**Kick-off: mobile cobot palletizer**

Our customers are small packing halls that still stack cartons by hand. They change lines often and can't give up floor to a fenced robot cell. We will build them a mobile cobot palletizer: a six-axis collaborative arm on a relocatable station, with its own controls, a short infeed belt and a place for a pallet to fill while another is changed. Plan for 120 stations a year.

**Targets**
- Arm: 25 kg at the tool flange, gripper included, and 1,600 mm reach. Tool flange to ISO 9409-1-50-4-M6.
- Cartons: up to 18 kg, 220 to 280 mm wide, 300 to 400 mm long and 200 to 350 mm high, closed on top.
- Rate: 8 cartons a minute.
- Pallets: 1,200 x 1,000 mm, about 150 mm high, stacked to 1,600 mm above the floor, brought and taken by pallet truck.
- Floor space: 4.0 x 3.0 m in use. Many sites don't allow drilling, so the station must stand without anchors.
- Moving: under 500 kg in all. The main unit must go along a 2 m aisle on an ordinary pallet truck with forks 540 mm wide overall and 85 mm high when lowered.
- Supply: one 230 V, 16 A socket and compressed air at 6 bar.
- Safety: people work beside it. Safety functions to PL d. An emergency stop must hold the arm and must not drop the carton. Nothing loose may hang round the arm.
- Surroundings: indoors, dry, with carton dust.

**Means**

We have machining, sheet-metal, welding, painting, wiring and assembly shops. Outside we can use foundries, moulders, forges, printers, heat treaters, circuit-board makers and the usual suppliers of drives and controls.

## Design

**Where the pallets go**

The arm's reach is fixed, so the layout comes first. I need the lowest layer, whose carton tops may be only 150 + 200 = 350 mm above the floor, and the highest at 1,600 mm.

Two pallets side by side in front of the column put the farthest carton about 1.5 m from its axis. With the shoulder at 1,357 mm, the gripper then comes down to only about 460 mm, and the bottom layer is lost. One pallet on each side of a narrow base does better. The base is 720 mm wide. The turning shoulder sweeps a radius of up to 349 mm, so with the pallets against the base, where the load would begin at 360 mm, a carton that overhung by more than 11 mm would be hit, and one knocked off the stack could fall on someone. Two tubes 50 mm deep and 200 mm long, welded on each side, therefore hold the pallets out: the load begins at 410 mm, and may overhang by 60 mm, or by 50 mm in the bottom layer, which stands partly beside the base. They stand near the pallet's ends, as one long tube would be struck by the gripper when the shoulder alone lowers the arm beside the base. The farthest carton is 1,384 mm away, and there the gripper's face covers about 230 to 1,800 mm. That also settles the pedestal: a lifting column would add height I don't need, so it is fixed at 1,140 mm.

The cabinet stands in front of the column and the infeed belt docks behind. The base becomes a T, whose wings stop the pallets and hold the sensors that find them.

**Standing without anchors**

I size the footprint on the moment that the shoulder gear lets through, 1,147 N m. A swing of the base joint that stops at the same time adds a sideways push, so I want a factor of about 2. The feet alone give a tipping line 422 mm from the column axis. Station and load, about 407 kg, hold 407 x 9.81 x 0.422 = 1,680 N m, a factor of only 1.5. A 90 mm square beam therefore slides into each wing and stands on a floor plate 1,705 mm out. The line moves to 665 mm and the factor to 2.3. Rubber soles under the levelling feet resist turning. Each beam comes out after one M12 bolt.

The base is welded from S235 tube under a 6 mm deck. Openings 260 x 108 mm in both sides let the forks in under the rails. At 120 a year, laser-cut plate and sawn tube need only drilling jigs.

The column decides how firmly the arm stands. At full reach the static moment is about 680 N m. A 100 x 5 mm tube would tilt enough to drop the tool 1.7 mm; 140 x 8 mm leaves 0.4 mm.

**Torque along the arm**

With the arm level, 25 kg at 1.6 m asks 25 x 9.81 x 1.6 = 392 N m of the shoulder. I estimate the arm's own weight at 286 N m more, 678 N m together. At the elbow the sum is about 276 N m. At wrist 1, with the tool level, it is about 38 N m.

One joint size throughout would be simple, but a shoulder joint weighs about 16 kg. Three of those at the wrist would alone ask 3 x 16 x 9.81 x 1.5 = 706 N m of the shoulder. I use three sizes with one layout:

- J1 and J2: motor 7 N m, gear 160:1. 7 x 160 x 0.73 gives about 815 N m lasting; the gear allows 1,147 N m peak.
- J3: 3.3 N m and 160:1, so 385 N m lasting from the motor; the gear allows 281 N m on average and 484 N m peak.
- J4 to J6: 1.05 N m and 100:1, rated at 78 N m lasting and 160 N m peak.

Strain wave gears leave room for a hollow shaft, which the cables need. Each joint has a crossed roller bearing at its output. At J1 the static moment loads it with 2 x 678 / 0.124 = 10.9 kN, against a rating of 46 kN. The spring brakes hold 7 x 160 = 1,120, 480 and 150 N m: more than the static loads, and nominally less than the gears' peaks, but by as little as 1%, so the supplier must state their upper tolerance.

The housings are A356 sand castings. A year needs 240, 240 and 360 of the three sizes, and their cored rooms and side branches suit sand better than die-casting tools. Only seat, ledge, rim and branch are turned. Caps are printed in PA12, with a gasket against dust.

The links are carbon tubes, 110 x 4 and 84 x 3 mm. Both together save about 1.1 kg over aluminium of the same section. They are bonded over 60 mm long aluminium spigots. At the shoulder's peak, the bond's most loaded line sees 1,147,000 / (π x 51²) / 60 = 2.3 MPa. Each link's inner end has a flange screwed on from outside, under a sliding cone. The screws of its outer end are reached through the tube, so a link can come off without breaking a bond.

**Holding a carton**

Suction cups would have to be moved for each carton size. I choose a foam pad with 77 cells of 22 mm, each fed through a 0.8 mm orifice so that open cells leak little. The smallest carton, 220 x 300 mm, covers 7 x 9 = 63 cells with the gripper's long side along it. The vacuum switch needs -35 kPa, which I estimate takes 42 covered cells. Even 42 cells lift 42 x 380 mm² x 0.035 MPa = 559 N, against 177 N for 18 kg.

Two ejectors sit inside the milled gripper body. A bistable valve keeps their air on when the stop button cuts the drives. A pressure switch in the air unit reports a supply below 5 bar; a running arm then sets its carton down, and the lamps warn.

The belt runs each carton against an end stop between adjustable guides, so that the arm finds it in the same place. A bar under the stop leaves 3.4 mm to the belt, below the 5 mm of EN 619.

**Cables, hose and stopping**

One power and bus cable runs from drive board to drive board through bores of 25, 20 and 14 mm. The 6 mm air hose takes the same way, with a swivel in each joint. Nothing hangs outside the arm.

A 3 kW supply gives 48 V; the controller keeps the axes together under 2.5 kW, which the socket carries. The stop button opens a two-channel relay that drops the bus contactor, the gate supplies and the brake line.

**Building and servicing it**

The frame is welded and painted, then fitted with feet, beams and sensors, and the pedestal is bolted down. Each joint is stacked on the piece that its output is screwed to, from bearing to cap, with the screws of the stack driven along its axis. Wrist, elbow and shoulder are joined by the two links, and the arm is screwed on from below. Casing, cabinet, conveyor and gripper follow. Boards, encoders and brakes are reached under a joint's cap. The price is that a joint can't be swapped as a closed module: it has to be unstacked.

**Check against the brief**

The model lacks the safety scanners, the stored air and the means to hold or catch a carton that are called for below.

- Payload of 25 kg at 1,600 mm: met on lasting torque at the shoulder, 678 of 815 N m, and at wrist 1 with the tool level, 38 of 78. At the elbow, 276 of the gear's 281 is too close for estimated weights: the forearm must be weighed, and J3 given a larger gear if it proves too heavy. A tall carton tipped far over would overload the wrist, so the controller must limit the tilt, to an angle still to be set.
- Tool flange: met, with four M6 on a 50 mm circle and a 31.5 mm recess.
- Cartons: weight met, since rod and gripper take about 4 kg and leave 21 kg. Width met, with guides set from 200 to 320 mm. Length and height met: on the belt, carton tops lie 778 to 928 mm up, their middles at most 1.15 m out, where the arm reaches easily. Grip on real board to be tested.
- 8 a minute: missed as the station stands. Two swings of about 120° take 2 s of the 7.5 s, plus starts and stops, but only at the full 120°/s, which needs a scanner or guard. As the brief wants this rate without a fence, safety scanners must be added before release. Their places, where no loaded pallet may hide a person from them, have to be worked out, and so has the distance at which they slow the arm, which takes more floor. Whoever changes a pallet slows it too, so the whole cycle must be added up and the rate tested with that.
- Pallets and stack height: met on reach. At the farthest carton the gripper gets down to 230 mm, where 350 mm is needed, and up to 1,800 mm, where 1,600 mm is needed. Pallet trucks reach both places from the open front. A 1,200 mm square pallet fits, but its farthest carton is 1,573 mm away, where the gripper covers only about 690 to 1,340 mm: the bottom and the top of that corner are out of reach.
- Floor space: met by the station itself, 3.52 x 2.63 m, but missed at full speed. A level scanner needs at least 0.85 m beyond the pallets (ISO 13855), so 2 x (0.41 + 1.00 + 0.85) = 4.52 m across and, even with nothing added behind the belt, 0.58 + 0.85 + 1.83 = 3.26 m deep before any stopping time; whether customers can keep that much clear or would take a lower rate must be settled before release.
- Standing unanchored: to be tested with brake stops. The beams have 1 mm of play up and down before they help.
- Mass: met by estimate, 427 of 500 kg with the conveyor, before scanners and stored air.
- Moving: met in size. With beams out and conveyor undocked, the unit is 1.70 m across its direction of travel, in a 2 m aisle, and the 85 mm forks pass under rails at 114 mm. Its balance on them, arm folded, is to be checked.
- Supply: electricity met, as 2.5 kW for the axes and 0.34 kW for the rest leave 0.84 of the socket's 3.68 kW for losses. Air not shown: the ejectors need 4.5 bar, and the drop along hose and swivels has to be worked out.
- PL d: to be calculated for each safety function (ISO 13849-1). Contact forces: to be tested.
- Emergency stop: holding the arm at rest is met, with brakes closed and vacuum on. The grip during a stop from full speed is to be tested. A loss of compressed air is a miss: it still drops the carton, and if it is sudden, the pressure switch leaves no time to act. Before release, the station must get stored air: a running arm then has time to set the carton down, and at a stopped one, which can't, a warning sends people clear before it falls. That fall stays a miss until something holds or catches the carton. The two ejectors use 2 x 75 / 60 = 2.5 L a second. How long a slowed arm takes to set a carton down has to be worked out, and the pressure at which the foam lets go has to be tried, before the vessel can be sized.
- Nothing loose round the arm: met.
- Dust: filters and gaskets are in place; to be tested, also on the gripper's orifices, which no filter guards.

design.py (build123d, millimetres) builds the pieces and their assembly, and ends with product, the parts list, where each made piece names the folder of its shop programs. Its other words: bodies: what moves as one, the first standing still; joins: how the copies of a body hold; joints: a tree, each at 0 in the pose drawn; stops: copies that meet at the end of a range; couples: gears, screws, belts and cables; cables: drawn only; order: each copy with the way it comes from, and how far; show: about six seconds of the product at work; yearly: how many are made in a year; spec: the ratings, loads, sizes and flows of such a product; drives: what moves each axis; tools: tool points with their payload; tolerances: datums, sizes and fits that matter, by piece. Part 1 of 5:

FILE: design.py
"""Mobile cobot palletizer: a six-axis arm of 25 kg and 1,600 mm on a pedestal, with cabinet, base and infeed belt."""

import math
from functools import cache
from types import SimpleNamespace as Sizes

from build123d import *


# ---------------------------------------------------------------- standard parts and fits
PITCH = {3: 0.5, 4: 0.7, 5: 0.8, 6: 1, 8: 1.25, 10: 1.5, 12: 1.75, 20: 2.5}
CLEAR = {3: 3.4, 4: 4.5, 5: 5.5, 6: 6.6, 8: 9, 10: 11, 12: 13.5}
CAP_HEAD = {3: 5.5, 4: 7, 5: 8.5, 6: 10, 8: 13, 10: 16, 12: 18}
BUTTON_HEAD = {3: 5.7, 4: 7.6, 5: 9.5, 6: 10.5, 8: 14, 10: 17.5}
HEX_KEY = {3: 2.5, 4: 3, 5: 4, 6: 5, 8: 6, 10: 8, 12: 10}
SLIP, PRESS, BOND = 0.04, 0.02, 0.1  # on the diameter: pilots, press fits, bonded seats
LEAD, RELIEF, BARB = 0.5, 0.3, 0.5  # lead-in chamfers; faces that must not bear; snap-in bushes
STANDOFF_D, CLINCH_D, CLINCH_BODY = {3: 4.2, 5: 7.1}, {4: 5.4, 5: 6.4}, {4: 7.9, 5: 8.7}

YAW, LIFT, DROOP = 26, 53.5, 14.5
UPPER_ARM, FOREARM = 775, 690

# ---------------------------------------------------------------- joints: z runs from the output face to the cap, x toward the branch
GAP, RECESS, SPOT, NECK_STEP, DRAFT = 1, 2, 1, 1.5, 1.2
GASKET_T, GASKET_GAP, CAP_TOP, CAP_GROOVES, CAP_SCREW_ANGLE = 1, 0.8, 3, 6, 30
HUB_SCREWS, LINK_SCREWS, RING_SCREWS, TIE_SCREWS, PINS, PIN_PLAY = 8, 16, 12, 4, 2, 0.1
BEARING_W, SHIELD_T, SHIELD_PILOT, BRAKE_PILOT, WASHER_T, FLAT = 7, 8, 2, 1.5, 1.5, 0.8
CLIP_T, CLIP_GROOVE, SEAL_W, MOUTH, RING_PIN_ANGLES, ENCODER_PIN = 1.2, 1.3, 4, 0.8, (0, 150), 3
NOSE, V_RING, CORE_R, PILLAR_D, STUD_L = 3, 4.5, 2, 8, 10
OUTPUT_SEAL_W, RACE_GAP = 3, 0.5  # the output bearing's race fills the room between its seal and the flexspline
STANDOFF_L, BOARD_T, PAD_Y, PAD_H, PAD_SQUEEZE, LEG_GAP, LEAD_HOLE_ANGLE = 7, 1.6, 42, 22, 1, 1, 115
SOCKET_NOTCH, SOCKET_NOTCH_Y, LEDGE_PIN_PLAY = (16, 23), 22, 0.3
HOSE_D, SWIVEL_H, SWIVEL_OUT, SWIVEL_ARM, SWIVEL_TURN = 6, 15, 13, 20, 12
# Latching two-row sockets, Molex Mega-Fit and Micro-Fit, as bus in, motor and bus out.
# Mouth and pegs are measured from the first row of pins, 'out' is what the plug stands out
MEGA_FIT = Sizes(columns=(3, 6, 3), pitch=5.7, row=5.5, pin=1.8, peg_y=7.3, pegs={3: (-5.7, 5.7), 6: (-14.25, 14.25)}, mouth=16, deep=15, high=12.8, out=10)
MICRO_FIT = Sizes(columns=(4, 6, 4), pitch=3, row=3, pin=1, peg_y=4.32, pegs={4: (-2.35, 2.35), 6: (-5.35, 5.35)}, mouth=9, deep=10, high=7.4, out=6)


def joint_size(**given):
    """One size of joint, with the levels of its stack worked out from the output face."""
    s = Sizes(**given)
    s.rim_z = s.length - s.cap_t - GASKET_GAP
    s.link_z = s.inner_z - s.link_screw - 0.5
    s.boss_z = s.inner_z + s.boss_t
    s.race_z, s.crest_z = GAP + OUTPUT_SEAL_W + RACE_GAP, s.boss_z - 1 - RACE_GAP
    s.hub_z = s.boss_z + s.clamp_t
    s.spline_z = s.outer_z + s.spline_t
    s.ledge_z = s.spline_z + s.flange_t
    s.floor_z = s.ledge_z + s.ledge_t
    s.front_z = s.ledge_z + WASHER_T  # the floating rotor bearing
    s.stator_z = s.front_z + BEARING_W + 0.5
    s.sleeve_z = s.stator_z + s.stator_l + 3
    s.brake_z = s.sleeve_z + SHIELD_T
    s.clip_z = s.brake_z - BRAKE_PILOT
    s.rear_z = s.clip_z - BEARING_W  # the fixed rotor bearing
    s.drum_z = s.brake_z + 1.5  # the brake's hub
    s.encoder_z = s.brake_z + s.brake_t
    s.reader_z = s.encoder_z + s.encoder_t  # the output encoder
    s.stack_z = s.reader_z + s.encoder_t
    s.carrier_z = s.stack_z + s.carrier_t
    s.top_z = s.carrier_z + s.carrier_t
    s.tie_z = s.sleeve_z + s.tie_length - 2 * s.tie_screw
    s.pin_z, s.ring_pin_z = s.boss_z - 0.5 - s.pin_length, s.outer_z - 2 * s.pin
    s.ledge_d, s.spot_d = s.sleeve_d + 1, s.ring_circle + CAP_HEAD[s.ring_screw] + 1
    s.stem_d, s.disc_d, s.seal_d, s.output_seal_d = s.tube_d + 1, s.seat - 3, s.seat + 7, s.race + 3
    s.tie_circle, s.stack_circle = (s.sleeve_d + s.stator_d) / 2, s.sleeve_d - 12
    s.stack_depth = s.stack_length - 2 * s.encoder_t + 1.5
    s.leg_x = s.sleeve_d / 2 + LEG_GAP
    s.board_z = s.floor_z + s.ring_screw + 2
    s.link_depth = s.link_length - s.link_z + 1.5 * PITCH[s.link_screw] + 0.25
    return s


# A link's flange, where it is screwed to a branch from outside
LARGE_FLANGE = Sizes(d=150, t=8, circle=134, screw=6, length=20, pin_length=16)
MEDIUM_FLANGE = Sizes(d=116, t=5, circle=104, screw=5, length=16, pin_length=12)
LARGE = joint_size(
    name="Large", r=88, bulge=35, length=219, neck=25, round=8, cap_t=10, branch_z=102, branch_x=108, branch_r=83, blend=12,
    wall=6, web=18, cap_screw=4, cap_inset=5.5, way=25, pocket_y=44, link_screw=8, link_length=30, link_circle=86, flange=LARGE_FLANGE,
    hub_screw=12, hub_length=30, hub_circle=54, spigot=100, ring_screw=8, ring_length=50, ring_circle=144, ring_d=160,
    race=124, roller=12, inner_z=20, boss_d=74, boss_t=7, clamp_t=5, cup=115, outer_z=52, spline_t=19, flange_t=8, ledge_t=10,
    sleeve_d=128, stator_d=112, stator_bore=76, stator_l=50, seat=45, bearing_d=58, tube_d=30, bore=25, slot=8,
    brake_t=20, encoder_t=6, carrier_t=3, tie_screw=4, tie_length=30, board=(84, 88), board_holes=(74, 52), plug=MEGA_FIT, cable=9,
    pilot=36, pin=6, pin_circle=63, pin_length=40, ring_pin=45, stack_length=20, carrier_length=25, pillar=18)
MEDIUM = joint_size(
    name="Medium", r=71, bulge=28, length=197, neck=22, round=7, cap_t=9, branch_z=87, branch_x=86, branch_r=66, blend=12,
    wall=5, web=18, cap_screw=4, cap_inset=5.5, way=22, pocket_y=40, link_screw=6, link_length=20, link_circle=68, flange=MEDIUM_FLANGE,
    hub_screw=8, hub_length=20, hub_circle=40, spigot=80, ring_screw=6, ring_length=35, ring_circle=114, ring_d=126,
    race=96, roller=7, inner_z=14, boss_d=55, boss_t=5, clamp_t=4, cup=82, outer_z=36, spline_t=14, flange_t=5, ledge_t=7,
    sleeve_d=102, stator_d=89, stator_bore=60, stator_l=46, seat=35, bearing_d=47, tube_d=24, bore=20, slot=8,
    brake_t=18, encoder_t=6, carrier_t=3, tie_screw=3, tie_length=25, board=(84, 88), board_holes=(74, 52), plug=MEGA_FIT, cable=9,
    pilot=26, pin=4, pin_circle=46, pin_length=30, ring_pin=32, stack_length=20, carrier_length=25, pillar=29)
SMALL = joint_size(
    name="Small", r=46, bulge=23, length=154, neck=19, round=5, cap_t=7, branch_z=79, branch_x=56, branch_r=42, blend=8,
    wall=4, web=12, cap_screw=3, cap_inset=4.5, way=16, pocket_y=None, link_screw=4, link_length=16, link_circle=48, flange=None,
    hub_screw=6, hub_length=16, hub_circle=30, spigot=56, ring_screw=4, ring_length=30, ring_circle=75, ring_d=83,
    race=66, roller=5, inner_z=11, boss_d=42, boss_t=4, clamp_t=4, cup=63, outer_z=32, spline_t=10, flange_t=5, ledge_t=7,
    sleeve_d=66, stator_d=55, stator_bore=38, stator_l=32, seat=25, bearing_d=37, tube_d=17, bore=14, slot=6,
    brake_t=14, encoder_t=5, carrier_t=2, tie_screw=3, tie_length=20, board=(64, 72), board_holes=(54, 44), plug=MICRO_FIT, cable=6,
    pilot=20, pin=3, pin_circle=35, pin_length=22, ring_pin=26, stack_length=16, carrier_length=20, pillar=16)

SIZES = {s.name: s for s in (LARGE, MEDIUM, SMALL)}

# ---------------------------------------------------------------- tubes and their adapters
UPPER_TUBE, FORE_TUBE = Sizes(d=110, wall=4, rear=1), Sizes(d=84, wall=3, rear=-1)  # rear: the side of the cross pins
BOND_LENGTH, SPIGOT_WALL, TUBE_PIN, TUBE_PIN_L = 60, 4, 4, 8
SHROUD_T, SHROUD_PLAY, SHROUD_SCREW, SHROUD_SCREW_SET = 3, 0.4, (3, 8), 6
SHOULDER_END = Sizes(joint=LARGE, tube=UPPER_TUBE, foot_d=170, foot=8, collar_d=122, cone=30, length=42)
ELBOW_END = Sizes(joint=MEDIUM, tube=UPPER_TUBE, foot_d=132, foot=5, collar_d=124, cone=20, length=50, web=13, screw=25, pin_length=18)
FORE_END = Sizes(joint=MEDIUM, tube=FORE_TUBE, foot_d=132, foot=4, collar_d=100, cone=22, length=46)
WRIST_END = Sizes(joint=SMALL, tube=FORE_TUBE, foot_d=86, foot=2, collar_d=93, cone=6, length=60, web=7, screw=16, pin_length=14)
HUB_RING_LENGTH, HOLDER_SCREW, HOLDER_Z = 16, (-22, 6), (45, 100)

# ---------------------------------------------------------------- foot, tool flange, rod, gripper
FOOT_D, FOOT_H, ARM_PLATE, ARM_PLATE_T, OUTLET_ANGLE, OUTLET_UP = 173, 81, 190, 34, -22.5, 15
FOOT_BORE, FOOT_TOP, FOOT_CIRCLE, FOOT_SCREWS, FOOT_COUNTERBORE, CABLE_WAY = 126, 20, 150, 8, 12, 60
DOWEL_D, DOWEL_L, PLATE_SCREW = 8, 55, (83, 50)
FLANGE_D, FLANGE_WAIST, FLANGE_H = 88, 73, 42
ISO_D, ISO_CIRCLE, ISO_RECESS, ISO_PIN = 63, 50, 31.5, 6  # tool face to ISO 9409-1-50-4-M6
ROD_D, ROD_L, ROD_HEAD_T, ROD_FOOT_D, ROD_FOOT_T = 32, 177, 7, 82, 9
ROD_WALL, ROD_SOCKET, ROD_WAY, ROD_PIN_L = 3.5, 4, 25, 12
ROD_HEAD_GROOVE, ROD_FOOT_GROOVE = 3, 1.5  # bevels round the tube, which the welds fill
GRIP_W, GRIP_L, GRIP_H, RESTRICTOR_T, FOAM_T = 246, 360, 30, 3, 10
GRIP_WALL, GRIP_RIB, GRIP_CELL, GRIP_ROOF, GRIP_BOSS, GRIP_CORNER = 8, 7, 76, 3, 11, 7
CHANNEL_W, CHANNEL_H, CELL_PITCH, CELL_D, CELLS, ORIFICE = 14, 14, 30, 22, (7, 11), 0.8
EJECTOR_X, EJECTOR_Z, PORT_X, TEE_Z, TEE_PITCH, TEE_OUT = 18, -16, 6.5, -23, 9, 14
GRIP_EDGE, GRIP_FACE = 1, GRIP_H + GASKET_GAP + RESTRICTOR_T

# ---------------------------------------------------------------- base
BASE_W, FRONT_Y, REAR_Y, WING_X, WING_Y, DECK_Z, SKIRT_Z = 720, -773, 888, 727, 629, 200, 8
DECK_T, SKIRT_T, COVER_T, RAIL, RAIL_WALL, SOCKET, SOCKET_WALL = 6, 3, 2, 80, 4, 100, 4
CROSS_Y, POST, PAD_T, BLOCK_L, BLOCK_W, BLOCK_T = (-660, -130, 290), (22, 12), 20, 135, 60, 20
FORK_Y, FORK_W, FORK_H = (-225, 225), 260, 108  # forks of 520 to 685 overall lift under the rails
REAR_LEVEL_X, SPANNER_WAY, DOCK_NUT, SOLE_D, SOLE_T = 660, (100, 76), 6.5, 76, 3
LEVEL_X, LEVEL_Y, GROMMET_D, GROMMET_HOLE = 226, -730, 66, 56
COVER_SCREW_X, COVER_SCREW_Z = 346, (95, 185)
BEAM, BEAM_END, BEAM_HOLE_X, BEAM_PITCH, BEAM_HOLES, BEAM_HOLE_D = 90, 1700, 610, 95, 5, 19
BEAM_START, BEAM_WALL, BEAM_POST_T = 430, 3, 10
FLOOR_PLATE, ANCHOR_X = (110, 100, 8), 1744
SENSOR_X, SENSOR_Z, SENSOR_PLATE, SENSOR_PLATE_Z, SENSOR_CORNERS, SENSOR_PITCH, SENSOR_NOSE = 580, 117, (186, 142), 102, (160, 114), 83, 32
SENSOR_BODY, SENSOR_WINDOW, SENSOR_PLATE_T = 97, 104, 5
PALLET_GUIDE, PALLET_GUIDE_WALL, PALLET_GUIDE_L, PALLET_GUIDE_Y, PALLET_GUIDE_Z = (50, 25), 2, 200, (-470, 470), 130
BRACKET_W, BRACKET_Y, BRACKET_L, BRACKET_BAR, BRACKET_RIB_X, BRACKET_RIB_T, BRACKET_T = 534, 495, 244, (60, 30), 224, 12, 3
BRACKET_SCREW = (248, 30)

# ---------------------------------------------------------------- pedestal
TOP_Z, CASING_W, CASING_REAR, CASING_BEVEL, HEAD_PLATE = 1140, 336, 336, 26, (206, 210)
COLUMN, COLUMN_WALL, COLUMN_PLATE_T, COLUMN_FOOT_Y, COLUMN_BOLT_X, COLUMN_BOLT_Y = 140, 8, 20, (-90, 250), 125, (-60, 75, 210)
HEAD_T = COLUMN_PLATE_T - 1  # faced after welding
GUSSET, GUSSET_T, CASING_FLANGE, CASING_SCREW_Y = (75, 220), 10, 46, (-30, 180)
DUCT_Z, DUCT_D, INLET_HOLE, INLETS = 480, 25, 20.5, [(110, 480), (110, 540), (-110, 480)]
BOX_SENSOR, BOX_SENSOR_D, BOX_SENSOR_L, EARTH_DUCT = (-90, 660), 18, 45, (110, 720)
TOP_OPENING, TOP_SLOT, TOP_SCREW_X, TOP_SCREW_Y = (222, 130), (216, 193, 264), 134, (-78, 121, 216)

# ---------------------------------------------------------------- cabinet
SHEET, CABINET_W, CABINET_FRONT, CABINET_REAR, BEVEL, CONSOLE_Z, LEAN = 2, 340, -771, -96, 23, 855, 40
CABINET_FLOOR_T, EAR_X, EAR_Y = 3, 180, (-707, -380)
SCREEN, SCREEN_UP, CONTROL_UP, CONTROL_PITCH, PANEL_HOLE = (248, 156), 232, 80, 53, 22.5
LAMP_X, LAMP_Y, LAMP_D, LAMP_H, ROOF_SCREW_Y = 124, -450, 46, 47, -173
SWITCH_Z, SWITCH, FAN_Z, GRILLE, GRILLE_CUT, OUTLET = 682, 60, 326, 148, 125, (-430, 1020)
DOOR_Y, DOOR_Z, DOOR_LAP, DOOR_SWING, HINGE_D, HINGE_L, HINGE_Z = (-652, -138), (273, 817), 12, 185, 12, 40, (330, 770)
HINGE_SET, DOOR_GAP, DOOR_SEAL, KEEPER_SET = 15, 2, (8, 3), (120, 17.5)
LOCK_Y, BACKPLATE, BACKPLATE_STANDOFF, DECK_DUCT = -182, (460, 500), 14, (100, -240)
DIN_RAIL_L, DIN_RAIL_V, LUG, EARTH_Z, PLUG_Y, PLUG_D = 440, 175, 14, 660, 1250, 54
# Units on the backplate: middle across and up, width, height, depth
SUPPLY, CONTROLLER, AIR_UNIT, RESISTOR = (-60, -151, 278, 178, 64), (-110, 25, 200, 150, 110), (160, -150, 120, 150, 56), (115, 0, 165, 40, 22)
# Units on the rail: middle across, width, height, depth
BREAKER, FILTER, LOGIC_SUPPLY, SAFETY_CONTROLLER, SAFETY_RELAY = (-188, 36, 85, 70), (-140, 55, 100, 75), (-88, 40, 125, 113), (-40, 45, 99, 115), (-4, 23, 99, 115)
CONTACTOR, FUSE, CONTROL_FUSE, TERMINALS = (32, 45, 77, 86), (65, 18, 82, 62), (82, 13, 60, 50), (145, 110, 56, 45)

# ---------------------------------------------------------------- infeed conveyor
BELT_W, SIDE, SIDE_L, SIDE_TOP, BOX = 396, (30, 130), 920, 584, (42, 195, 220)
SIDE_X, SIDE_WALL, TIE_Z = 232, 2, 251
LEG, LEG_FOOT, DRUM_D, DRUM_INSET, BELT_T, BED, BED_SCREW, SHAFT_D, TIE_D = 40, 30, 113, 65, 2, (660, 30), (240, 40), 30, 24
BOX_SCREWS, BOX_SINK, BOX_LEAD_Y, DRUM_LEAD_Z, PLUG_GRIP, INSERT_T = [(290, 30), (440, 30)], 6, 300, -13, 0.2, 4
JOURNAL_D, JOURNAL_L, TAKE_UP, END_CAP_T, RIVET_NUT_D = 20, 26, (-12, 8), 5, 7
GUIDE_T, GUIDE_H, STOP_Y, STOP_W, STOP_FOOT, STOP_TOP = 3, 56, -405, 374, 42, 66
GUIDE_X, GUIDE_RANGE, GUIDE_L, GUIDE_TOP, GUIDE_FLARE = 152, (100, 160), 460, 32, (140, 18)  # set for cartons 300 wide
GUIDE_SCREW_X, GUIDE_SCREW_Y = 18, (-16, -54)
NIP_GUARD = (BELT_W + 4, 30, 4)

# ---------------------------------------------------------------- places worked out from the sizes
FRAME_TOP = DECK_Z - DECK_T
FRAME_X = BASE_W / 2 - SKIRT_T
FRAME_FRONT = FRONT_Y + COVER_T
FRAME_REAR = REAR_Y - SKIRT_T
SOCKET_Y, SOCKET_Z = FRAME_REAR - SOCKET / 2, FRAME_TOP - SOCKET / 2
BEAM_Y = FRAME_REAR - SOCKET_WALL - BEAM / 2  # its bolt draws it against the socket's rear wall
# Each levelling foot: its place, the underside of its block, and the way that the block points
LEVELS = [(side * LEVEL_X, LEVEL_Y, FRAME_TOP - RAIL - BLOCK_T, 90 - side * 90) for side in (1, -1)]
LEVELS += [(side * REAR_LEVEL_X, FRAME_REAR - SOCKET - BLOCK_W / 2, FRAME_TOP - SOCKET - BLOCK_T, 90) for side in (1, -1)]
CABINET_Z = DECK_Z + CABINET_FLOOR_T
SLOPE_L = (TOP_Z - CONSOLE_Z) / math.cos(math.radians(LEAN))
SLOPE_Y = CABINET_FRONT + SLOPE_L * math.sin(math.radians(LEAN))
CONSOLE = Plane((0, CABINET_FRONT, CONSOLE_Z), (1, 0, 0), Vector(0, 0, 1).rotate(Axis.X, 90 - LEAN))
DOOR_MIDDLE = (sum(DOOR_Y) / 2, sum(DOOR_Z) / 2)
HINGE_AXIS = (CABINET_W / 2 + HINGE_D / 2, DOOR_Y[0] - HINGE_SET)
BOARD_PLANE = Plane((BACKPLATE_STANDOFF - CABINET_W / 2 + SHEET, *DOOR_MIDDLE), (0, 1, 0), (1, 0, 0))
SIDE_Y, SIDE_Z = REAR_Y + DOCK_NUT + 3 + SIDE_L / 2, SIDE_TOP - SIDE[1] / 2
DRUM_Y = SIDE_L / 2 - DRUM_INSET
LEG_Y = SIDE_L / 2 + 3 - LEG / 2
SPAN = 2 * (SIDE_X - SIDE[0])

UP = Vector(0, 0, 1)
OUT = Vector(-1, 0, 0).rotate(Axis.Z, YAW)  # level, toward the tool
ACROSS = Vector(0, 1, 0).rotate(Axis.Z, YAW)  # along J2, J3 and J4
ALONG_UPPER = OUT * math.cos(math.radians(LIFT)) + UP * math.sin(math.radians(LIFT))
ALONG_FORE = OUT * math.cos(math.radians(DROOP)) - UP * math.sin(math.radians(DROOP))


def branch(housing, s):
    """The face of a housing's branch, z outward."""
    return Plane(housing.from_local_coords((s.branch_x, 0, s.branch_z)), housing.z_dir, housing.x_dir)


J1 = Plane(UP * (TOP_Z + ARM_PLATE_T + FOOT_H), ACROSS, UP)
J2 = Plane(branch(J1, LARGE).origin, ALONG_UPPER, ACROSS)
J3 = Plane(J2.from_local_coords((UPPER_ARM, 0, LARGE.branch_z - MEDIUM.branch_z)), -ALONG_UPPER, ACROSS)
ELBOW = Plane(J3.origin, ALONG_FORE, -ACROSS)
J4 = Plane(ELBOW.from_local_coords((FOREARM, 0, MEDIUM.branch_z - SMALL.branch_z)), -ALONG_FORE, -ACROSS)
J5 = Plane(J4.origin + ACROSS * SMALL.branch_x + OUT * SMALL.branch_z, -ACROSS, -OUT)
J6 = Plane(J5.origin + OUT * SMALL.branch_x - UP * SMALL.branch_z, -OUT, UP)
FOOT_FACE, TOOL = Plane(J1.origin), Plane(J6.origin)
HUB_FACE = Plane(ELBOW.origin, ELBOW.x_dir, -ELBOW.z_dir)
GRIPPER = TOOL.offset(-FLANGE_H - ROD_L)

# Each joint: its size and number within it, the housing's place and body, the place, piece and body of what its output is screwed to.
JOINTS = [
    Sizes(name="J1 base", size=LARGE, n=1, housing=J1, body="shoulder", output=FOOT_FACE, seat="Arm foot-1", mate="frame"),
    Sizes(name="J2 shoulder", size=LARGE, n=2, housing=J2, body="upper arm", output=branch(J1, LARGE), seat="Large housing-1", mate="shoulder"),
    Sizes(name="J3 elbow", size=MEDIUM, n=1, housing=J3, body="upper arm", output=HUB_FACE, seat="Elbow hub-1", mate="forearm"),
    Sizes(name="J4 wrist 1", size=SMALL, n=1, housing=J4, body="forearm", output=branch(J5, SMALL), seat="Small housing-2", mate="wrist 1"),
    Sizes(name="J5 wrist 2", size=SMALL, n=2, housing=J5, body="wrist 1", output=branch(J6, SMALL), seat="Small housing-3", mate="wrist 2"),
    Sizes(name="J6 wrist 3", size=SMALL, n=3, housing=J6, body="wrist 2", output=TOOL, seat="Tool flange-1", mate="tool"),
]
ADAPTERS = {"Shoulder adapter": (SHOULDER_END, branch(J2, LARGE)), "Elbow adapter": (ELBOW_END, branch(J3, MEDIUM)),
            "Forearm adapter": (FORE_END, branch(ELBOW, MEDIUM)), "Wrist adapter": (WRIST_END, branch(J4, SMALL))}
SHROUDS = {"Shoulder adapter": "Shoulder shroud", "Forearm adapter": "Forearm shroud"}


# ---------------------------------------------------------------- sketches, patterns and holes that many pieces use
ON_BASE = (Align.CENTER, Align.CENTER, Align.MIN)
UNDER_TOP = (Align.CENTER, Align.CENTER, Align.MAX)


def circle_of(d, count, start=0):
    """Points spaced evenly on a circle."""
    turns = [math.radians(start + 360 * k / count) for k in range(count)]
    return [(d / 2 * math.cos(a), d / 2 * math.sin(a)) for a in turns]


def corners_of(w, h, x=0, y=0):
    return [(x + i * w / 2, y + k * h / 2) for i in (-1, 1) for k in (-1, 1)]


def both_sides(x, ys):
    return [(side * x, y) for y in ys for side in (1, -1)]


def lathe_profile(*corners):
    """Half section of a round piece from (diameter, z) corners; a third number chamfers that corner."""
    spots = [Vector(c[0] / 2, c[1]) for c in corners]
    points = []
    for k, corner in enumerate(corners):
        neighbours = (spots[k - 1], spots[(k + 1) % len(spots)])
        points += [spots[k] + (n - spots[k]).normalized() * corner[2] for n in neighbours] if len(corner) > 2 else [spots[k]]
    return Face(Wire.make_polygon([(p.X, 0, p.Y) for p in points]))


def ring_profile(bore, outside, z0, z1):
    return lathe_profile((bore, z0), (outside, z0), (outside, z1), (bore, z1))


def bent_section(outside, t, plane=Plane.XY):
    """Section of a bent sheet: the metal lies left of the line 'outside', and the inner radius is one thickness."""
    spots = [Vector(p) for p in outside]
    ways = [(b - a).normalized() for a, b in zip(spots, spots[1:])]
    lefts = [Vector(-w.Y, w.X) for w in ways]
    inside = [p + (a + b) * t / (1 + a.dot(b)) for p, a, b in zip(spots, [lefts[0], *lefts], [*lefts, lefts[-1]])]
    with BuildSketch(plane) as section:
        Polygon(*spots, *inside[::-1], align=None)
        for k in range(1, len(spots) - 1):
            turns_left = ways[k - 1].cross(ways[k]).Z > 0
            for line, radius in ((spots, 2 * t if turns_left else t), (inside, t if turns_left else 2 * t)):
                fillet(section.vertices().sort_by_distance(line[k])[0], radius)
    return section.sketch


def holes(face, spots, d, depth):
    """Plain holes that go into a face, against its z."""
    with Locations(face), Locations(*spots):
        Cylinder(d / 2, depth, align=UNDER_TOP, mode=Mode.SUBTRACT)


def tapped(face, spots, d, depth):
    """Blind threads, with the tap drill two pitches deeper."""
    holes(face, spots, d, depth)
    holes(face, spots, d - PITCH[d], depth + 2 * PITCH[d])


def level(z):
    return Plane.XY.offset(z)


def underside(z):
    return Plane((0, 0, z), (1, 0, 0), (0, 0, -1))


def thread(d, start, end, male=False, pitch=None):
    return {"male": male, "d": d, "pitch": pitch or PITCH[d], "from": list(start), "to": list(end)}


# ---------------------------------------------------------------- standard parts
def shank(d, length, top=0):
    tip = min(0.12 * d, 0.6)
    return [(0, -length), (d, -length, tip), (d, top)]


def key_socket(across, top, depth):
    with BuildSketch(level(top)) as hexagon:
        RegularPolygon(across / 2, 6, major_radius=False)
    extrude(hexagon.sketch, -depth, mode=Mode.SUBTRACT)


@cache
def make_cap_screw(d, length):
    """ISO 4762."""
    with BuildPart() as screw:
        revolve(lathe_profile(*shank(d, length), (CAP_HEAD[d], 0), (CAP_HEAD[d], d, 0.09 * d), (0, d)))
        key_socket(HEX_KEY[d], d, 0.55 * d)
    return screw.part


@cache
def make_button_screw(d, length):
    """ISO 7380."""
    head, high = BUTTON_HEAD[d], 0.55 * d
    with BuildPart() as screw:
        revolve(lathe_profile(*shank(d, length), (head, 0), (head, 0.15 * high), (0.9 * head, 0.4 * high), (0.45 * head, high), (0, high)))
        key_socket(0.62 * d, high, 0.6 * high)
    return screw.part


@cache
def make_countersunk_screw(d, length):
    """ISO 10642."""
    with BuildPart() as screw:
        revolve(lathe_profile(*shank(d, length, -0.62 * d), (2.24 * d, 0), (0, 0)))
        key_socket(0.66 * d, 0, 0.4 * d)
    return screw.part


@cache
def make_nut(d, across, high):
    with BuildPart() as nut:
        with BuildSketch():
            RegularPolygon(across / 2, 6, major_radius=False)
            Circle(d / 2, mode=Mode.SUBTRACT)
        extrude(amount=high)
    return nut.part


@cache
def make_dowel(d, length):
    """ISO 2338."""
    with BuildPart() as pin:
        revolve(lathe_profile((0, 0), (d, 0, min(0.1 * d, 0.6)), (d, length, min(0.1 * d, 0.6)), (0, length)))
    return pin.part


@cache
def make_clinch_nut(d):
    with BuildPart() as nut:
        revolve(lathe_profile((d, -0.9), (CLINCH_D[d], -0.9), (CLINCH_D[d], 0), (CLINCH_BODY[d], 0), (CLINCH_BODY[d], 2), (d, 2)))
    return nut.part


def make_clinch_stud():
    with BuildPart() as stud:
        revolve(lathe_profile((0, 0), (3, 0), (3, STUD_L, 0.36), (0, STUD_L)))
    return stud.part


@cache
def make_ring(bore, outside, z0, z1):
    """A plain bought ring: a standoff, a washer, a rotor's magnet ring, an encoder's disc."""
    with BuildPart() as ring:
        revolve(ring_profile(bore, outside, z0, z1))
    return ring.part


# ---------------------------------------------------------------- joint housing and cap
def oval(s, inset=0):
    """The housing's outline: its barrel, drawn out on the side away from the branch."""
    with BuildSketch() as outline:
        with Locations((-s.bulge / 2, 0)):
            SlotCenterToCenter(s.bulge, 2 * (s.r - inset))
    return outline.sketch


def cap_screw_spots(s):
    x, y = circle_of(2 * (s.r - s.cap_inset), 1, CAP_SCREW_ANGLE)[0]
    return [(x, y), (x, -y), (-s.bulge - x, y), (-s.bulge - x, -y)]


def hub_spots(s):
    return circle_of(s.hub_circle, HUB_SCREWS)


def link_spots(s):
    return circle_of(s.link_circle, LINK_SCREWS, 180 / LINK_SCREWS)


def flange_spots(s):
    return circle_of(s.flange.circle, LINK_SCREWS, 180 / LINK_SCREWS)


def flange_pin_spots(s):
    return circle_of(s.flange.circle, PINS, 90)


def flange_pin_z(s):
    return s.flange.t - 1 - s.flange.pin_length


def flange_depth(s):
    return s.flange.length - s.flange.t + 1.5 * PITCH[s.flange.screw] + 0.25


def ring_pin_spots(s):
    """Uneven, so that bearing, gear, sleeve and housing go together in one way only."""
    return [circle_of(s.ring_circle, 1, angle)[0] for angle in RING_PIN_ANGLES]


def encoder_pin_spots(s):
    return circle_of(s.stack_circle, PINS, 22.5)


def ring_spots(s):
    return circle_of(s.ring_circle, RING_SCREWS, 180 / RING_SCREWS)


def tie_spots(s):
    return circle_of(s.tie_circle, TIE_SCREWS)


def pin_spots(s):
    return circle_of(s.pin_circle, PINS, 90 + 180 / HUB_SCREWS)


def encoder_spots(s):
    return circle_of(s.stack_circle, 2, 45)


def carrier_spots(s):
    return circle_of(s.stack_circle, 2, 135)


def opening(s):
    """The mouth under the cap, with a boss for each screw."""
    with BuildSketch() as mouth:
        add(oval(s, s.wall))
        with Locations(*cap_screw_spots(s)):
            Circle(s.cap_inset - 0.5, mode=Mode.SUBTRACT)
        fillet([v for v in mouth.vertices() if abs(v.Y) < 0.9 * (s.r - s.wall) and abs(v.Y) > 1], 2)
    return mouth.sketch


def output_face(face, s):
    """Where a joint's output or a tube adapter is screwed on: pilot recess, screw circle and two pins."""
    with Locations(face):
        add(make_recess(s), mode=Mode.SUBTRACT)
    tapped(face, link_spots(s), s.link_screw, s.link_depth)
    holes(face, pin_spots(s), s.pin, 1 - s.pin_z)


def make_recess(s):
    with BuildPart() as recess:
        revolve(lathe_profile((0, 0), (s.spigot + 2 * LEAD, 0), (s.spigot, -LEAD), (s.spigot, -RECESS), (0, -RECESS)))
    return recess.part


@cache
def housing_skin(s_name):
    """The outside of a housing: barrel and branch, blended, and the oval body round them."""
    s = SIZES[s_name]
    with BuildPart() as tee:
        with Locations(Pos(0, 0, GAP) * Rot(0, 0, 180)):
            Cylinder(s.r - NECK_STEP, s.rim_z - GAP, align=ON_BASE)
        with BuildSketch(Plane((0, 0, s.branch_z), (0, 0, 1), (1, 0, 0))):
            Circle(s.branch_r)
        extrude(amount=s.branch_x)
        fillet(tee.edges().filter_by(GeomType.BSPLINE), s.blend)
    with BuildPart() as skin:
        extrude(oval(s), s.rim_z)
        split(bisect_by=Plane.XZ, keep=Keep.BOTTOM)
        split(bisect_by=Plane((0, 0, s.neck - 0.5), (1, 0, 0), UP.rotate(Axis.X, DRAFT)))
        fillet([e for e in skin.faces().sort_by(Axis.Z)[0].edges() if (e @ 0.5).Y > 1], s.round)
        mirror(about=Plane.XZ)
        add(tee.part)
    return skin.part


@cache
def housing_room(s_name):
    """The cored room behind the ledge: barrel, bulge and branch."""
    s = SIZES[s_name]
    with BuildPart() as lower:
        extrude(oval(s, s.wall).moved(Pos(0, 0, s.neck + s.wall + 1)), s.floor_z)
        with BuildSketch(Plane((0, 0, s.branch_z), (0, 0, 1), (1, 0, 0))):
            Circle(s.branch_r - s.wall)
        extrude(amount=s.branch_x - s.web)
        with BuildSketch():
            Circle(s.ring_d / 2 + s.wall + 1)
            with Locations((s.branch_x / 2, 0)):
                Rectangle(s.branch_x, 2 * (s.pocket_y or s.r))
            with Locations((-s.r / 2, 0)):
                Rectangle(s.r, 2 * s.r)
            with Locations((-s.r - s.bulge / 2, 0)):
                Rectangle(2 * s.r, 1.1 * s.r, mode=Mode.SUBTRACT)
            Circle(s.ring_d / 2 + s.wall + 1)
        extrude(amount=s.floor_z, mode=Mode.SUBTRACT)
    with BuildPart() as room:
        add(lower.part)
        boss_z = s.rim_z - 4 * s.cap_screw
        extrude(oval(s, s.wall).moved(Pos(0, 0, s.floor_z)), boss_z - s.floor_z)
        extrude(opening(s).moved(Pos(0, 0, boss_z)), s.rim_z - boss_z)
        fillet(room.edges().group_by(Axis.Z)[0], CORE_R)  # the core box's other corners take the pattern maker's wax fillets
    return room.part


def housing_bore(s, stock=0):
    """The seat of bearing, gear and motor sleeve, up to the ledge."""
    seat, ledge = s.ring_d - 2 * stock, s.ledge_d - 2 * stock
    mouth = [(seat, GAP)] if stock else [(seat + 2 * LEAD, GAP), (seat, GAP + LEAD)]
    return lathe_profile((0, GAP), *mouth, (seat, s.ledge_z - stock), (ledge, s.ledge_z - stock), (ledge, s.floor_z + stock), (0, s.floor_z + stock))


def make_housing(s):
    """The foundry tempers it to T6. Its branch takes a joint, an adapter or a link's flange."""
    with BuildPart() as housing:
        add(housing_skin(s.name))
        add(housing_room(s.name), mode=Mode.SUBTRACT)
        revolve(housing_bore(s), mode=Mode.SUBTRACT)
        holes(level(s.floor_z), [(0, 0)], s.spot_d, SPOT)
        holes(level(s.floor_z), ring_spots(s), CLEAR[s.ring_screw], s.ledge_t)
        holes(level(s.floor_z), ring_pin_spots(s), s.pin + LEDGE_PIN_PLAY, s.ledge_t)
        tapped(level(s.rim_z), cap_screw_spots(s), s.cap_screw, 2.5 * s.cap_screw)
        output_face(branch(Plane.XY, s), s)
        holes(branch(Plane.XY, s), [(0, 0)], s.way, s.web + 1)
        if s.flange:
            tapped(branch(Plane.XY, s), flange_spots(s), s.flange.screw, flange_depth(s))
            holes(branch(Plane.XY, s), flange_pin_spots(s), s.pin, 1 - flange_pin_z(s))
    return housing.part


def cap_seat(s):
    return s.cap_t - s.cap_screw - 1.5


def make_cap(s):
    """Oval lid with a rounded rim, six grooves on the branch side, and four sunk screws."""
    pitch = 0.14 * s.r
    with BuildPart() as cap:
        extrude(oval(s), s.cap_t)
        fillet(cap.edges().group_by(Axis.Z)[-1], s.round)
        extrude(opening(s), s.cap_t - CAP_TOP, mode=Mode.SUBTRACT)
        with BuildSketch(Plane.XZ):
            with Locations(*[(k * pitch, s.cap_t) for k in range(CAP_GROOVES)]):
                Trapezoid(0.6 * pitch, 2.4, 70, rotation=180)
        extrude(amount=s.r, both=True, mode=Mode.SUBTRACT)
        holes(level(s.cap_t), cap_screw_spots(s), CAP_HEAD[s.cap_screw] + 0.8, s.cap_t - cap_seat(s))
        holes(level(s.cap_t), cap_screw_spots(s), CLEAR[s.cap_screw], s.cap_t)
    return cap.part


def make_gasket(s):
    """Flat seal under the cap, squeezed by a fifth."""
    with BuildPart() as gasket:
        with BuildSketch():
            add(oval(s, 0.3))
            add(opening(s), mode=Mode.SUBTRACT)
            with Locations(*cap_screw_spots(s)):
                Circle(CLEAR[s.cap_screw] / 2, mode=Mode.SUBTRACT)
        extrude(amount=GASKET_T)
    return gasket.part


# ---------------------------------------------------------------- inside a joint, each piece at its level in the stack
def make_motor_sleeve(s):
    """Holds the stator, the grease seal, and the floating rotor bearing with its wave washer. The stator's leads slide down the slot to their bush."""
    seat, face = s.bearing_d + SLIP / 2, s.front_z + BEARING_W
    with BuildPart() as sleeve:
        revolve(lathe_profile(
            (s.seal_d, s.spline_z, LEAD), (s.ring_d - SLIP, s.spline_z, LEAD), (s.ring_d - SLIP, s.ledge_z, LEAD), (s.sleeve_d, s.ledge_z), (s.sleeve_d, s.sleeve_z, 0.3),
            (s.stator_d, s.sleeve_z, 0.3), (s.stator_d, s.stator_z), (s.stator_d - 4, s.stator_z), (s.stator_d - 4, face),
            (seat, face, LEAD), (seat, s.ledge_z), (s.seal_d, s.ledge_z)))
        holes(level(s.ledge_z), ring_spots(s), CLEAR[s.ring_screw], s.flange_t)
        holes(level(s.ledge_z), ring_pin_spots(s), s.pin + PIN_PLAY, s.flange_t)
        tapped(level(s.sleeve_z), tie_spots(s), s.tie_screw, 2 * s.tie_screw + 2 * PITCH[s.tie_screw])
        through = (s.sleeve_d - s.stator_d) / 2 + 2
        holes(lead_hole(s), [(0, 0)], s.cable + 2, through)
        with Locations(lead_hole(s)):
            Box(s.cable, s.slot, through, align=(Align.MIN, Align.CENTER, Align.MAX), mode=Mode.SUBTRACT)
    return sleeve.part


def lead_hole(s):
    """Where the motor's leads leave the sleeve, level with the end winding."""
    way = Vector(1, 0, 0).rotate(Axis.Z, LEAD_HOLE_ANGLE)
    return Plane(way * s.sleeve_d / 2 + UP * (s.sleeve_z - 1.5 - s.cable / 2), UP, way)


def make_lead_bush(s):
    return make_ring(s.cable, s.cable + 2 - BOND, (s.stator_d - s.sleeve_d) / 2 + 0.5, -0.5)


def make_way_bush(s):
    """Snaps into the cable way in a housing's branch."""
    with BuildPart() as bush:
        revolve(lathe_profile((s.way - 2, -s.web - 1.5), (s.way - 0.6, -s.web - 1.5), (s.way + 2 * BARB, -s.web), (s.way, -s.web),
                              (s.way, -RECESS), (s.way + 2, -RECESS), (s.way + 2, 1 - RECESS), (s.way - 2, 1 - RECESS)))
    return bush.part


def make_end_shield(s):
    """Holds the fixed rotor bearing, which the brake's spigot clamps against its lip."""
    front, pilot, seat, lip = s.sleeve_z - SHIELD_PILOT, s.stator_d - SLIP, s.bearing_d + SLIP / 2, s.bearing_d - 4
    with BuildPart() as shield:
        revolve(lathe_profile(
            (lip, front, 0.3), (pilot, front, LEAD), (pilot, s.sleeve_z), (s.sleeve_d, s.sleeve_z), (s.sleeve_d, s.brake_z, 0.3),
            (seat, s.brake_z, 0.3), (seat, s.rear_z), (lip, s.rear_z)))
        holes(level(s.brake_z), tie_spots(s), CLEAR[s.tie_screw], SHIELD_T)
    return shield.part


def shaft_flat(s):
    """How far the flats for wave generator and brake hub lie from the axis."""
    return (s.seat - 1) / 2 - FLAT


def make_rotor_shaft(s):
    """The rear bearing sits between the belly and a retaining ring; brake hub and encoder disc each stop on a shoulder.
    The grease seal's track is induction hardened."""
    nose, seat, belly, disc, bore = s.seat - 1 - SLIP, s.seat + PRESS / 2, s.seat + 3 - BOND, s.disc_d - SLIP, s.stem_d + 1
    front, step, end = s.front_z + BEARING_W, s.encoder_z + 0.5, s.reader_z - 1
    with BuildPart() as shaft:
        revolve(lathe_profile(
            (bore, s.outer_z), (nose, s.outer_z, LEAD), (nose, s.spline_z - 1), (seat, s.spline_z - 0.4), (seat, front), (belly, front, 0.3),
            (belly, s.rear_z, 0.3), (seat, s.rear_z), (seat, s.drum_z - 0.6), (nose, s.drum_z), (nose, step, 0.3), (disc, step), (disc, end, LEAD), (bore, end)))
        revolve(ring_profile(s.seat - 1, belly, s.clip_z, s.clip_z + CLIP_GROOVE), mode=Mode.SUBTRACT)
        for z0, z1 in ((s.outer_z, s.spline_z - 1), (s.drum_z, step)):
            with Locations((shaft_flat(s), 0, z0)):
                Box(2, s.seat, z1 - z0, align=(Align.MIN, Align.CENTER, Align.MIN), mode=Mode.SUBTRACT)
    return shaft.part


def make_output_shaft(s):
    """Its nose centres the flexspline on the bearing, and its flange clamps it; it leads the cables through the motor, and turns the output encoder."""
    nose, tip, step, end = s.pilot - SLIP, s.inner_z - NOSE, s.reader_z + 0.5, s.top_z + 1
    with BuildPart() as shaft:
        revolve(lathe_profile((s.bore, tip, LEAD), (nose, tip, LEAD), (nose, s.boss_z), (s.boss_d, s.boss_z, LEAD), (s.boss_d, s.hub_z, LEAD), (s.stem_d, s.hub_z),
                              (s.stem_d, step, 0.2), (s.tube_d - SLIP, step), (s.tube_d - SLIP, end, 0.3), (s.bore, end, MOUTH)))
        holes(level(s.hub_z), hub_spots(s), CLEAR[s.hub_screw], s.clamp_t)
    return shaft.part


def board_spots(s):
    """The drive board's screws, from its lower edge's middle."""
    return corners_of(*s.board_holes, 0, 5 + s.board_holes[1] / 2)


def plug_spots(s):
    """The mouths of the three sockets, on the board's upper edge."""
    return [(k * round(s.board[0] / 3), s.board[1]) for k in (-1, 0, 1)]


def encoder_sockets(s):
    return [(5 - s.board[0] / 2, 16.2), (14.5 - s.board[0] / 2, 4.6)]


def edge_sockets(s):
    """The mouths of three flat sockets on the board's back: signals in, signals out, brake."""
    return [(-s.board[0] / 2, 17), (s.board[0] / 2, 17), (s.board[0] / 2, 29)]


def leg_face(s):
    """The inner face of the carrier's leg, level with the board's lower edge; z toward the board."""
    return Plane((-s.leg_x, 0, s.board_z), (0, -1, 0), (-1, 0, 0))


def pillar_spot(s):
    """Halfway from the shaft to the first plug."""
    return -(s.leg_x + STANDOFF_L + BOARD_T + s.plug.high / 2) / 2, 1.5 - plug_spots(s)[0][0] / 2


def make_cable_pillar(s):
    """The bus cable is tied to it, so that its twist doesn't reach the plug."""
    with BuildPart() as pillar:
        Cylinder(PILLAR_D / 2, s.pillar, align=ON_BASE)
        holes(underside(0), [(0, 0)], 3, STUD_L)
        with Locations((0, 0, s.pillar - 3)):
            Box(3, 2 * PILLAR_D, 1.6, mode=Mode.SUBTRACT)
    return pillar.part


def beside(s, d):
    """How far the cable or the hose lies from the middle of a joint's bores."""
    return (s.way - 2 - d) / 2 - 0.3


def swivel_spot(s):
    return 0, -beside(s, HOSE_D) - SWIVEL_ARM


def make_hose_swivel():
    """Stands over the hollow shaft; the lower collet turns with the hose, and is drawn as one with it."""
    body = HOSE_D + 3.6
    outlet = Plane((0, SWIVEL_ARM, SWIVEL_H), UP, Vector(1, 0, 0).rotate(Axis.Z, SWIVEL_TURN))
    with BuildPart() as swivel:
        with BuildSketch(Plane.YZ):
            Polygon((-4, 0), (8, 0), (8, 8), (SWIVEL_ARM, 8), (SWIVEL_ARM, 11), (5, 11), (5, 3), (-4, 3), align=None)
        extrude(amount=4, both=True)
        with Locations((0, SWIVEL_ARM, 6)):
            Cylinder(body / 2, SWIVEL_H - 1, align=ON_BASE)
        with Locations(outlet):
            Cylinder(body / 2 - 0.3, SWIVEL_OUT, align=ON_BASE)
        holes(underside(6), [(0, -SWIVEL_ARM)], HOSE_D, SWIVEL_H - 3)
        holes(outlet.offset(SWIVEL_OUT), [(0, 0)], HOSE_D - 0.2, SWIVEL_OUT)
        holes(level(3), [(0, 0)], CLEAR[3], 3)
    return swivel.part


def make_gap_filler(s):
    """Leads the board's heat from the carrier's leg into motor sleeve and end shield, and so to the housing."""
    with BuildPart() as filler:
        with BuildSketch(level(s.board_z)):
            Rectangle(s.leg_x, 0.4 * s.sleeve_d, align=(Align.MAX, Align.CENTER))
            Circle(s.sleeve_d / 2, mode=Mode.SUBTRACT)
        extrude(amount=s.brake_z - s.board_z)
    return filler.part


def make_carrier(s):
    """Holds support bush, hose swivel and, on its leg, the drive board. It stands on the brake by two spacers, clear of the encoders."""
    top, corner = s.top_z, -s.leg_x - s.carrier_t
    with BuildPart() as carrier:
        extrude(bent_section([(0, top), (corner, top), (corner, s.board_z)], s.carrier_t, Plane.XZ), s.board[0] / 2, both=True)
        with BuildSketch(level(s.carrier_z)):
            Circle(s.sleeve_d / 2 + 1)
            Rectangle(s.sleeve_d, s.board[0], align=(Align.MAX, Align.CENTER), mode=Mode.SUBTRACT)
        extrude(amount=s.carrier_t)
        holes(level(top), [(0, 0)], s.tube_d + 3, s.carrier_t)
        holes(level(top), carrier_spots(s), CLEAR[3], s.carrier_t)
        holes(level(top), encoder_spots(s), CAP_HEAD[3] + 1.5, s.carrier_t)
        holes(level(top), [pillar_spot(s), swivel_spot(s)], 3, s.carrier_t)
        holes(leg_face(s).offset(s.carrier_t), board_spots(s), STANDOFF_D[3], s.carrier_t)
        with BuildSketch(leg_face(s)), Locations(*both_sides(s.board[0] / 2, [SOCKET_NOTCH_Y])):  # room for the sockets on the board's back
            RectangleRounded(*SOCKET_NOTCH, 2)
        extrude(amount=s.carrier_t, mode=Mode.SUBTRACT)
    return carrier.part


def make_drive_board(s):
    with BuildPart() as board:
        with BuildSketch():
            RectangleRounded(*s.board, 3, align=(Align.CENTER, Align.MIN))
            with Locations(*board_spots(s)):
                Circle(1.6, mode=Mode.SUBTRACT)
            for (x, y), columns in zip(plug_spots(s), s.plug.columns):
                with Locations((x, y - s.plug.mouth - s.plug.row / 2)), GridLocations(s.plug.pitch, s.plug.row, columns, 2):
                    Circle(s.plug.pin / 2, mode=Mode.SUBTRACT)
                with Locations(*[(x + peg, y - s.plug.mouth + s.plug.peg_y) for peg in s.plug.pegs[columns]]):
                    Circle(1.5, mode=Mode.SUBTRACT)
        extrude(amount=BOARD_T)
    return board.part


def socket_width(plug, columns):
    return (columns - 1) * plug.pitch + 6.5


def make_socket(plug, columns):
    """Lies on the board with its mouth toward +y; a rib keys the plug, and a ramp takes its latch."""
    w = socket_width(plug, columns)
    with BuildPart() as socket:
        Box(w, plug.deep, plug.high, align=(Align.CENTER, Align.MAX, Align.MIN))
        with Locations((0, 0, 1)):
            Box(w - 2, plug.deep - 3, plug.high - 2, align=(Align.CENTER, Align.MAX, Align.MIN), mode=Mode.SUBTRACT)
        with Locations((plug.pitch / 2, 0, 1)):
            Box(0.8, plug.deep - 3, 1, align=(Align.CENTER, Align.MAX, Align.MIN))
        with BuildSketch(Plane.YZ):
            Polygon((-3, plug.high), (-0.5, plug.high), (-3, plug.high + 1), align=None)
        extrude(amount=2.5, both=True)
    return socket.part


def make_plug(plug, columns):
    w, top = socket_width(plug, columns), plug.high
    with BuildPart() as body:
        with Locations((0, plug.out, 1.05)):
            Box(w - 2.1, plug.out + plug.deep - 3, top - 2.1, align=(Align.CENTER, Align.MAX, Align.MIN))
        with Locations((plug.pitch / 2, 0, 1)):
            Box(1, plug.deep, 1.1, align=(Align.CENTER, Align.MAX, Align.MIN), mode=Mode.SUBTRACT)
        with BuildSketch(Plane.YZ):
            Polygon((3, top - 2), (5, top - 2), (5, top + 2.1), (-5.5, top + 2.1), (-5.5, top + 1.1), (-4, top + 0.2), (-3.05, top + 0.2), (-3.05, top + 1.1), (3, top + 1.1), align=None)
        extrude(amount=2.5, both=True)
    return body.part


def pad_thickness(s):
    return STANDOFF_L - s.carrier_t + PAD_SQUEEZE


def make_thermal_pad(s):
    """At its free thickness; the board squeezes it against the carrier's leg."""
    with BuildPart() as pad:
        with Locations((0, PAD_Y, s.carrier_t)):
            Box(s.board_holes[0] - 10, PAD_H, pad_thickness(s), align=ON_BASE)
    return pad.part


def roller_ridge(s, d):
    middle, half = (s.race_z + s.crest_z) / 2, s.roller / math.sqrt(2)
    return [(d, middle - half), (d + 2 * half, middle), (d, middle + half)]


def make_bearing_inner(s):
    """Inner ring of the crossed roller bearing, with the spigot that centres it. Sunk screws hold it on the link, and the flexspline is screwed into it.
    Its race reaches up round the flexspline's boss."""
    spigot = s.spigot - SLIP
    with BuildPart() as ring:
        revolve(lathe_profile((s.pilot, -RECESS), (spigot, -RECESS, LEAD), (spigot, s.race_z), (s.race, s.race_z), *roller_ridge(s, s.race), (s.race, s.crest_z),
                              (s.link_circle, s.crest_z), (s.link_circle, s.inner_z), (s.pilot, s.inner_z, LEAD)))
        holes(level(s.inner_z), hub_spots(s), s.hub_screw, s.inner_z + RECESS)
        holes(level(s.inner_z), link_spots(s), CLEAR[s.link_screw], s.inner_z + RECESS)
        holes(level(s.crest_z), link_spots(s), CAP_HEAD[s.link_screw] + 1, s.crest_z - s.link_z)
        holes(level(s.inner_z), pin_spots(s), s.pin + PIN_PLAY, s.inner_z + RECESS)
    return ring.part

def make_bearing_outer(s):
    bore, shoulder = s.race + 0.1, GAP + OUTPUT_SEAL_W
    with BuildPart() as ring:
        revolve(lathe_profile((s.output_seal_d, GAP), (s.ring_d - SLIP, GAP, LEAD), (s.ring_d - SLIP, s.outer_z, LEAD), (bore, s.outer_z), *roller_ridge(s, bore)[::-1],
                              (bore, shoulder), (s.output_seal_d, shoulder)))
        holes(level(s.outer_z), ring_spots(s), s.ring_screw, ring_thread(s))
        holes(level(s.outer_z), ring_pin_spots(s), s.pin, s.outer_z - s.ring_pin_z)
    return ring.part


def ring_thread(s):
    return s.outer_z - (s.floor_z - SPOT - s.ring_length) + 3


def make_lip_seal(bore, outside, back, front):
    """Rotary shaft seal; its front is open toward the grease."""
    way = math.copysign(1, front - back)
    with BuildPart() as seal:
        revolve(lathe_profile((bore + 2, back), (outside, back), (outside, front), (outside - 2, front), (outside - 2, back + way), (bore + 3.5, back + way),
                              (bore + 2.5, front - 0.5 * way), (bore, front - 0.5 * way), (bore, front - 1.3 * way)))
    return seal.part


def make_output_seal(s):
    return make_lip_seal(s.spigot - SLIP, s.output_seal_d, GAP, GAP + OUTPUT_SEAL_W)


def make_grease_seal(s):
    """Its back is to the motor, its lip to the gear."""
    front = s.spline_z + 0.5
    return make_lip_seal(s.seat + PRESS / 2, s.seal_d, front + SEAL_W, front)


def make_v_ring(s):
    """Sits on the output shaft; its lip runs on the rotor shaft's end, and keeps grease from between the two."""
    bore, back, lip = s.stem_d, s.outer_z - V_RING, s.outer_z + 0.2
    free = round(0.975 * bore, 1)  # it grips by its stretch
    with BuildPart() as ring:
        revolve(lathe_profile((free, back), (bore + 6, back), (bore + 6, back + 2.2), (bore + 2.2, back + 2.6), (bore + 4.2, lip - 0.5), (bore + 3.2, lip), (bore, back + 2.8), (free, back + 2.4)))
    return ring.part


def make_flexspline(s):
    """The cup; its teeth and those of the circular spline are left plain."""
    with BuildPart() as cup:
        revolve(lathe_profile((s.pilot, s.inner_z), (s.boss_d, s.inner_z), (s.boss_d, s.boss_z - 1), (s.cup, s.boss_z - 1), (s.cup, s.spline_z - 0.5),
                              (s.cup - 2, s.spline_z - 0.5), (s.cup - 2, s.boss_z), (s.pilot, s.boss_z, LEAD)))
        holes(level(s.boss_z), hub_spots(s), CLEAR[s.hub_screw], s.boss_t)
        holes(level(s.boss_z), pin_spots(s), s.pin + PIN_PLAY, s.boss_t)
    return cup.part


def make_circular_spline(s):
    with BuildPart() as spline:
        revolve(lathe_profile((s.cup + 0.2, s.outer_z, LEAD), (s.ring_d - SLIP, s.outer_z), (s.ring_d - SLIP, s.spline_z, LEAD), (s.cup + 0.2, s.spline_z)))
        holes(level(s.spline_z), ring_spots(s), CLEAR[s.ring_screw], s.spline_t)
        holes(level(s.spline_z), ring_pin_spots(s), s.pin + PIN_PLAY, s.spline_t)
    return spline.part


def flatted_bore(s):
    with BuildSketch() as bore:
        Circle((s.seat - 1) / 2)
        with Locations((shaft_flat(s) + SLIP / 2, 0)):
            Rectangle(2, s.seat, align=(Align.MIN, Align.CENTER), mode=Mode.SUBTRACT)
    return bore.sketch


def make_wave_generator(s):
    rim, mid = s.cup - 2.2, s.outer_z + s.spline_t / 2
    with BuildPart() as generator:
        revolve(lathe_profile((0, s.outer_z), (s.seat + 8, s.outer_z), (s.seat + 8, mid - 1), (0.78 * rim, mid - 1), (0.78 * rim, s.outer_z + 1),
                              (rim, s.outer_z + 1, LEAD), (rim, s.spline_z - 1), (0, s.spline_z - 1)))
        extrude(flatted_bore(s), s.spline_z, mode=Mode.SUBTRACT)
    return generator.part


def make_stator(s):
    """Lamination stack with its potted end windings."""
    z0, z1, winding = s.stator_z, s.stator_z + s.stator_l, 0.1 * s.stator_l
    with BuildPart() as stator:
        revolve(lathe_profile((s.stator_bore + 2, z0), (s.stator_d - BOND, z0, LEAD), (s.stator_d - BOND, z1), (s.stator_bore + 2, z1), (s.stator_bore + 2, z1 - winding),
                              (s.stator_bore, z1 - winding), (s.stator_bore, z0 + winding), (s.stator_bore + 2, z0 + winding)))
    return stator.part


def make_rotor(s):
    return make_ring(s.seat + 3, s.stator_bore - 1, s.stator_z + 0.1 * s.stator_l, s.stator_z + 0.9 * s.stator_l)
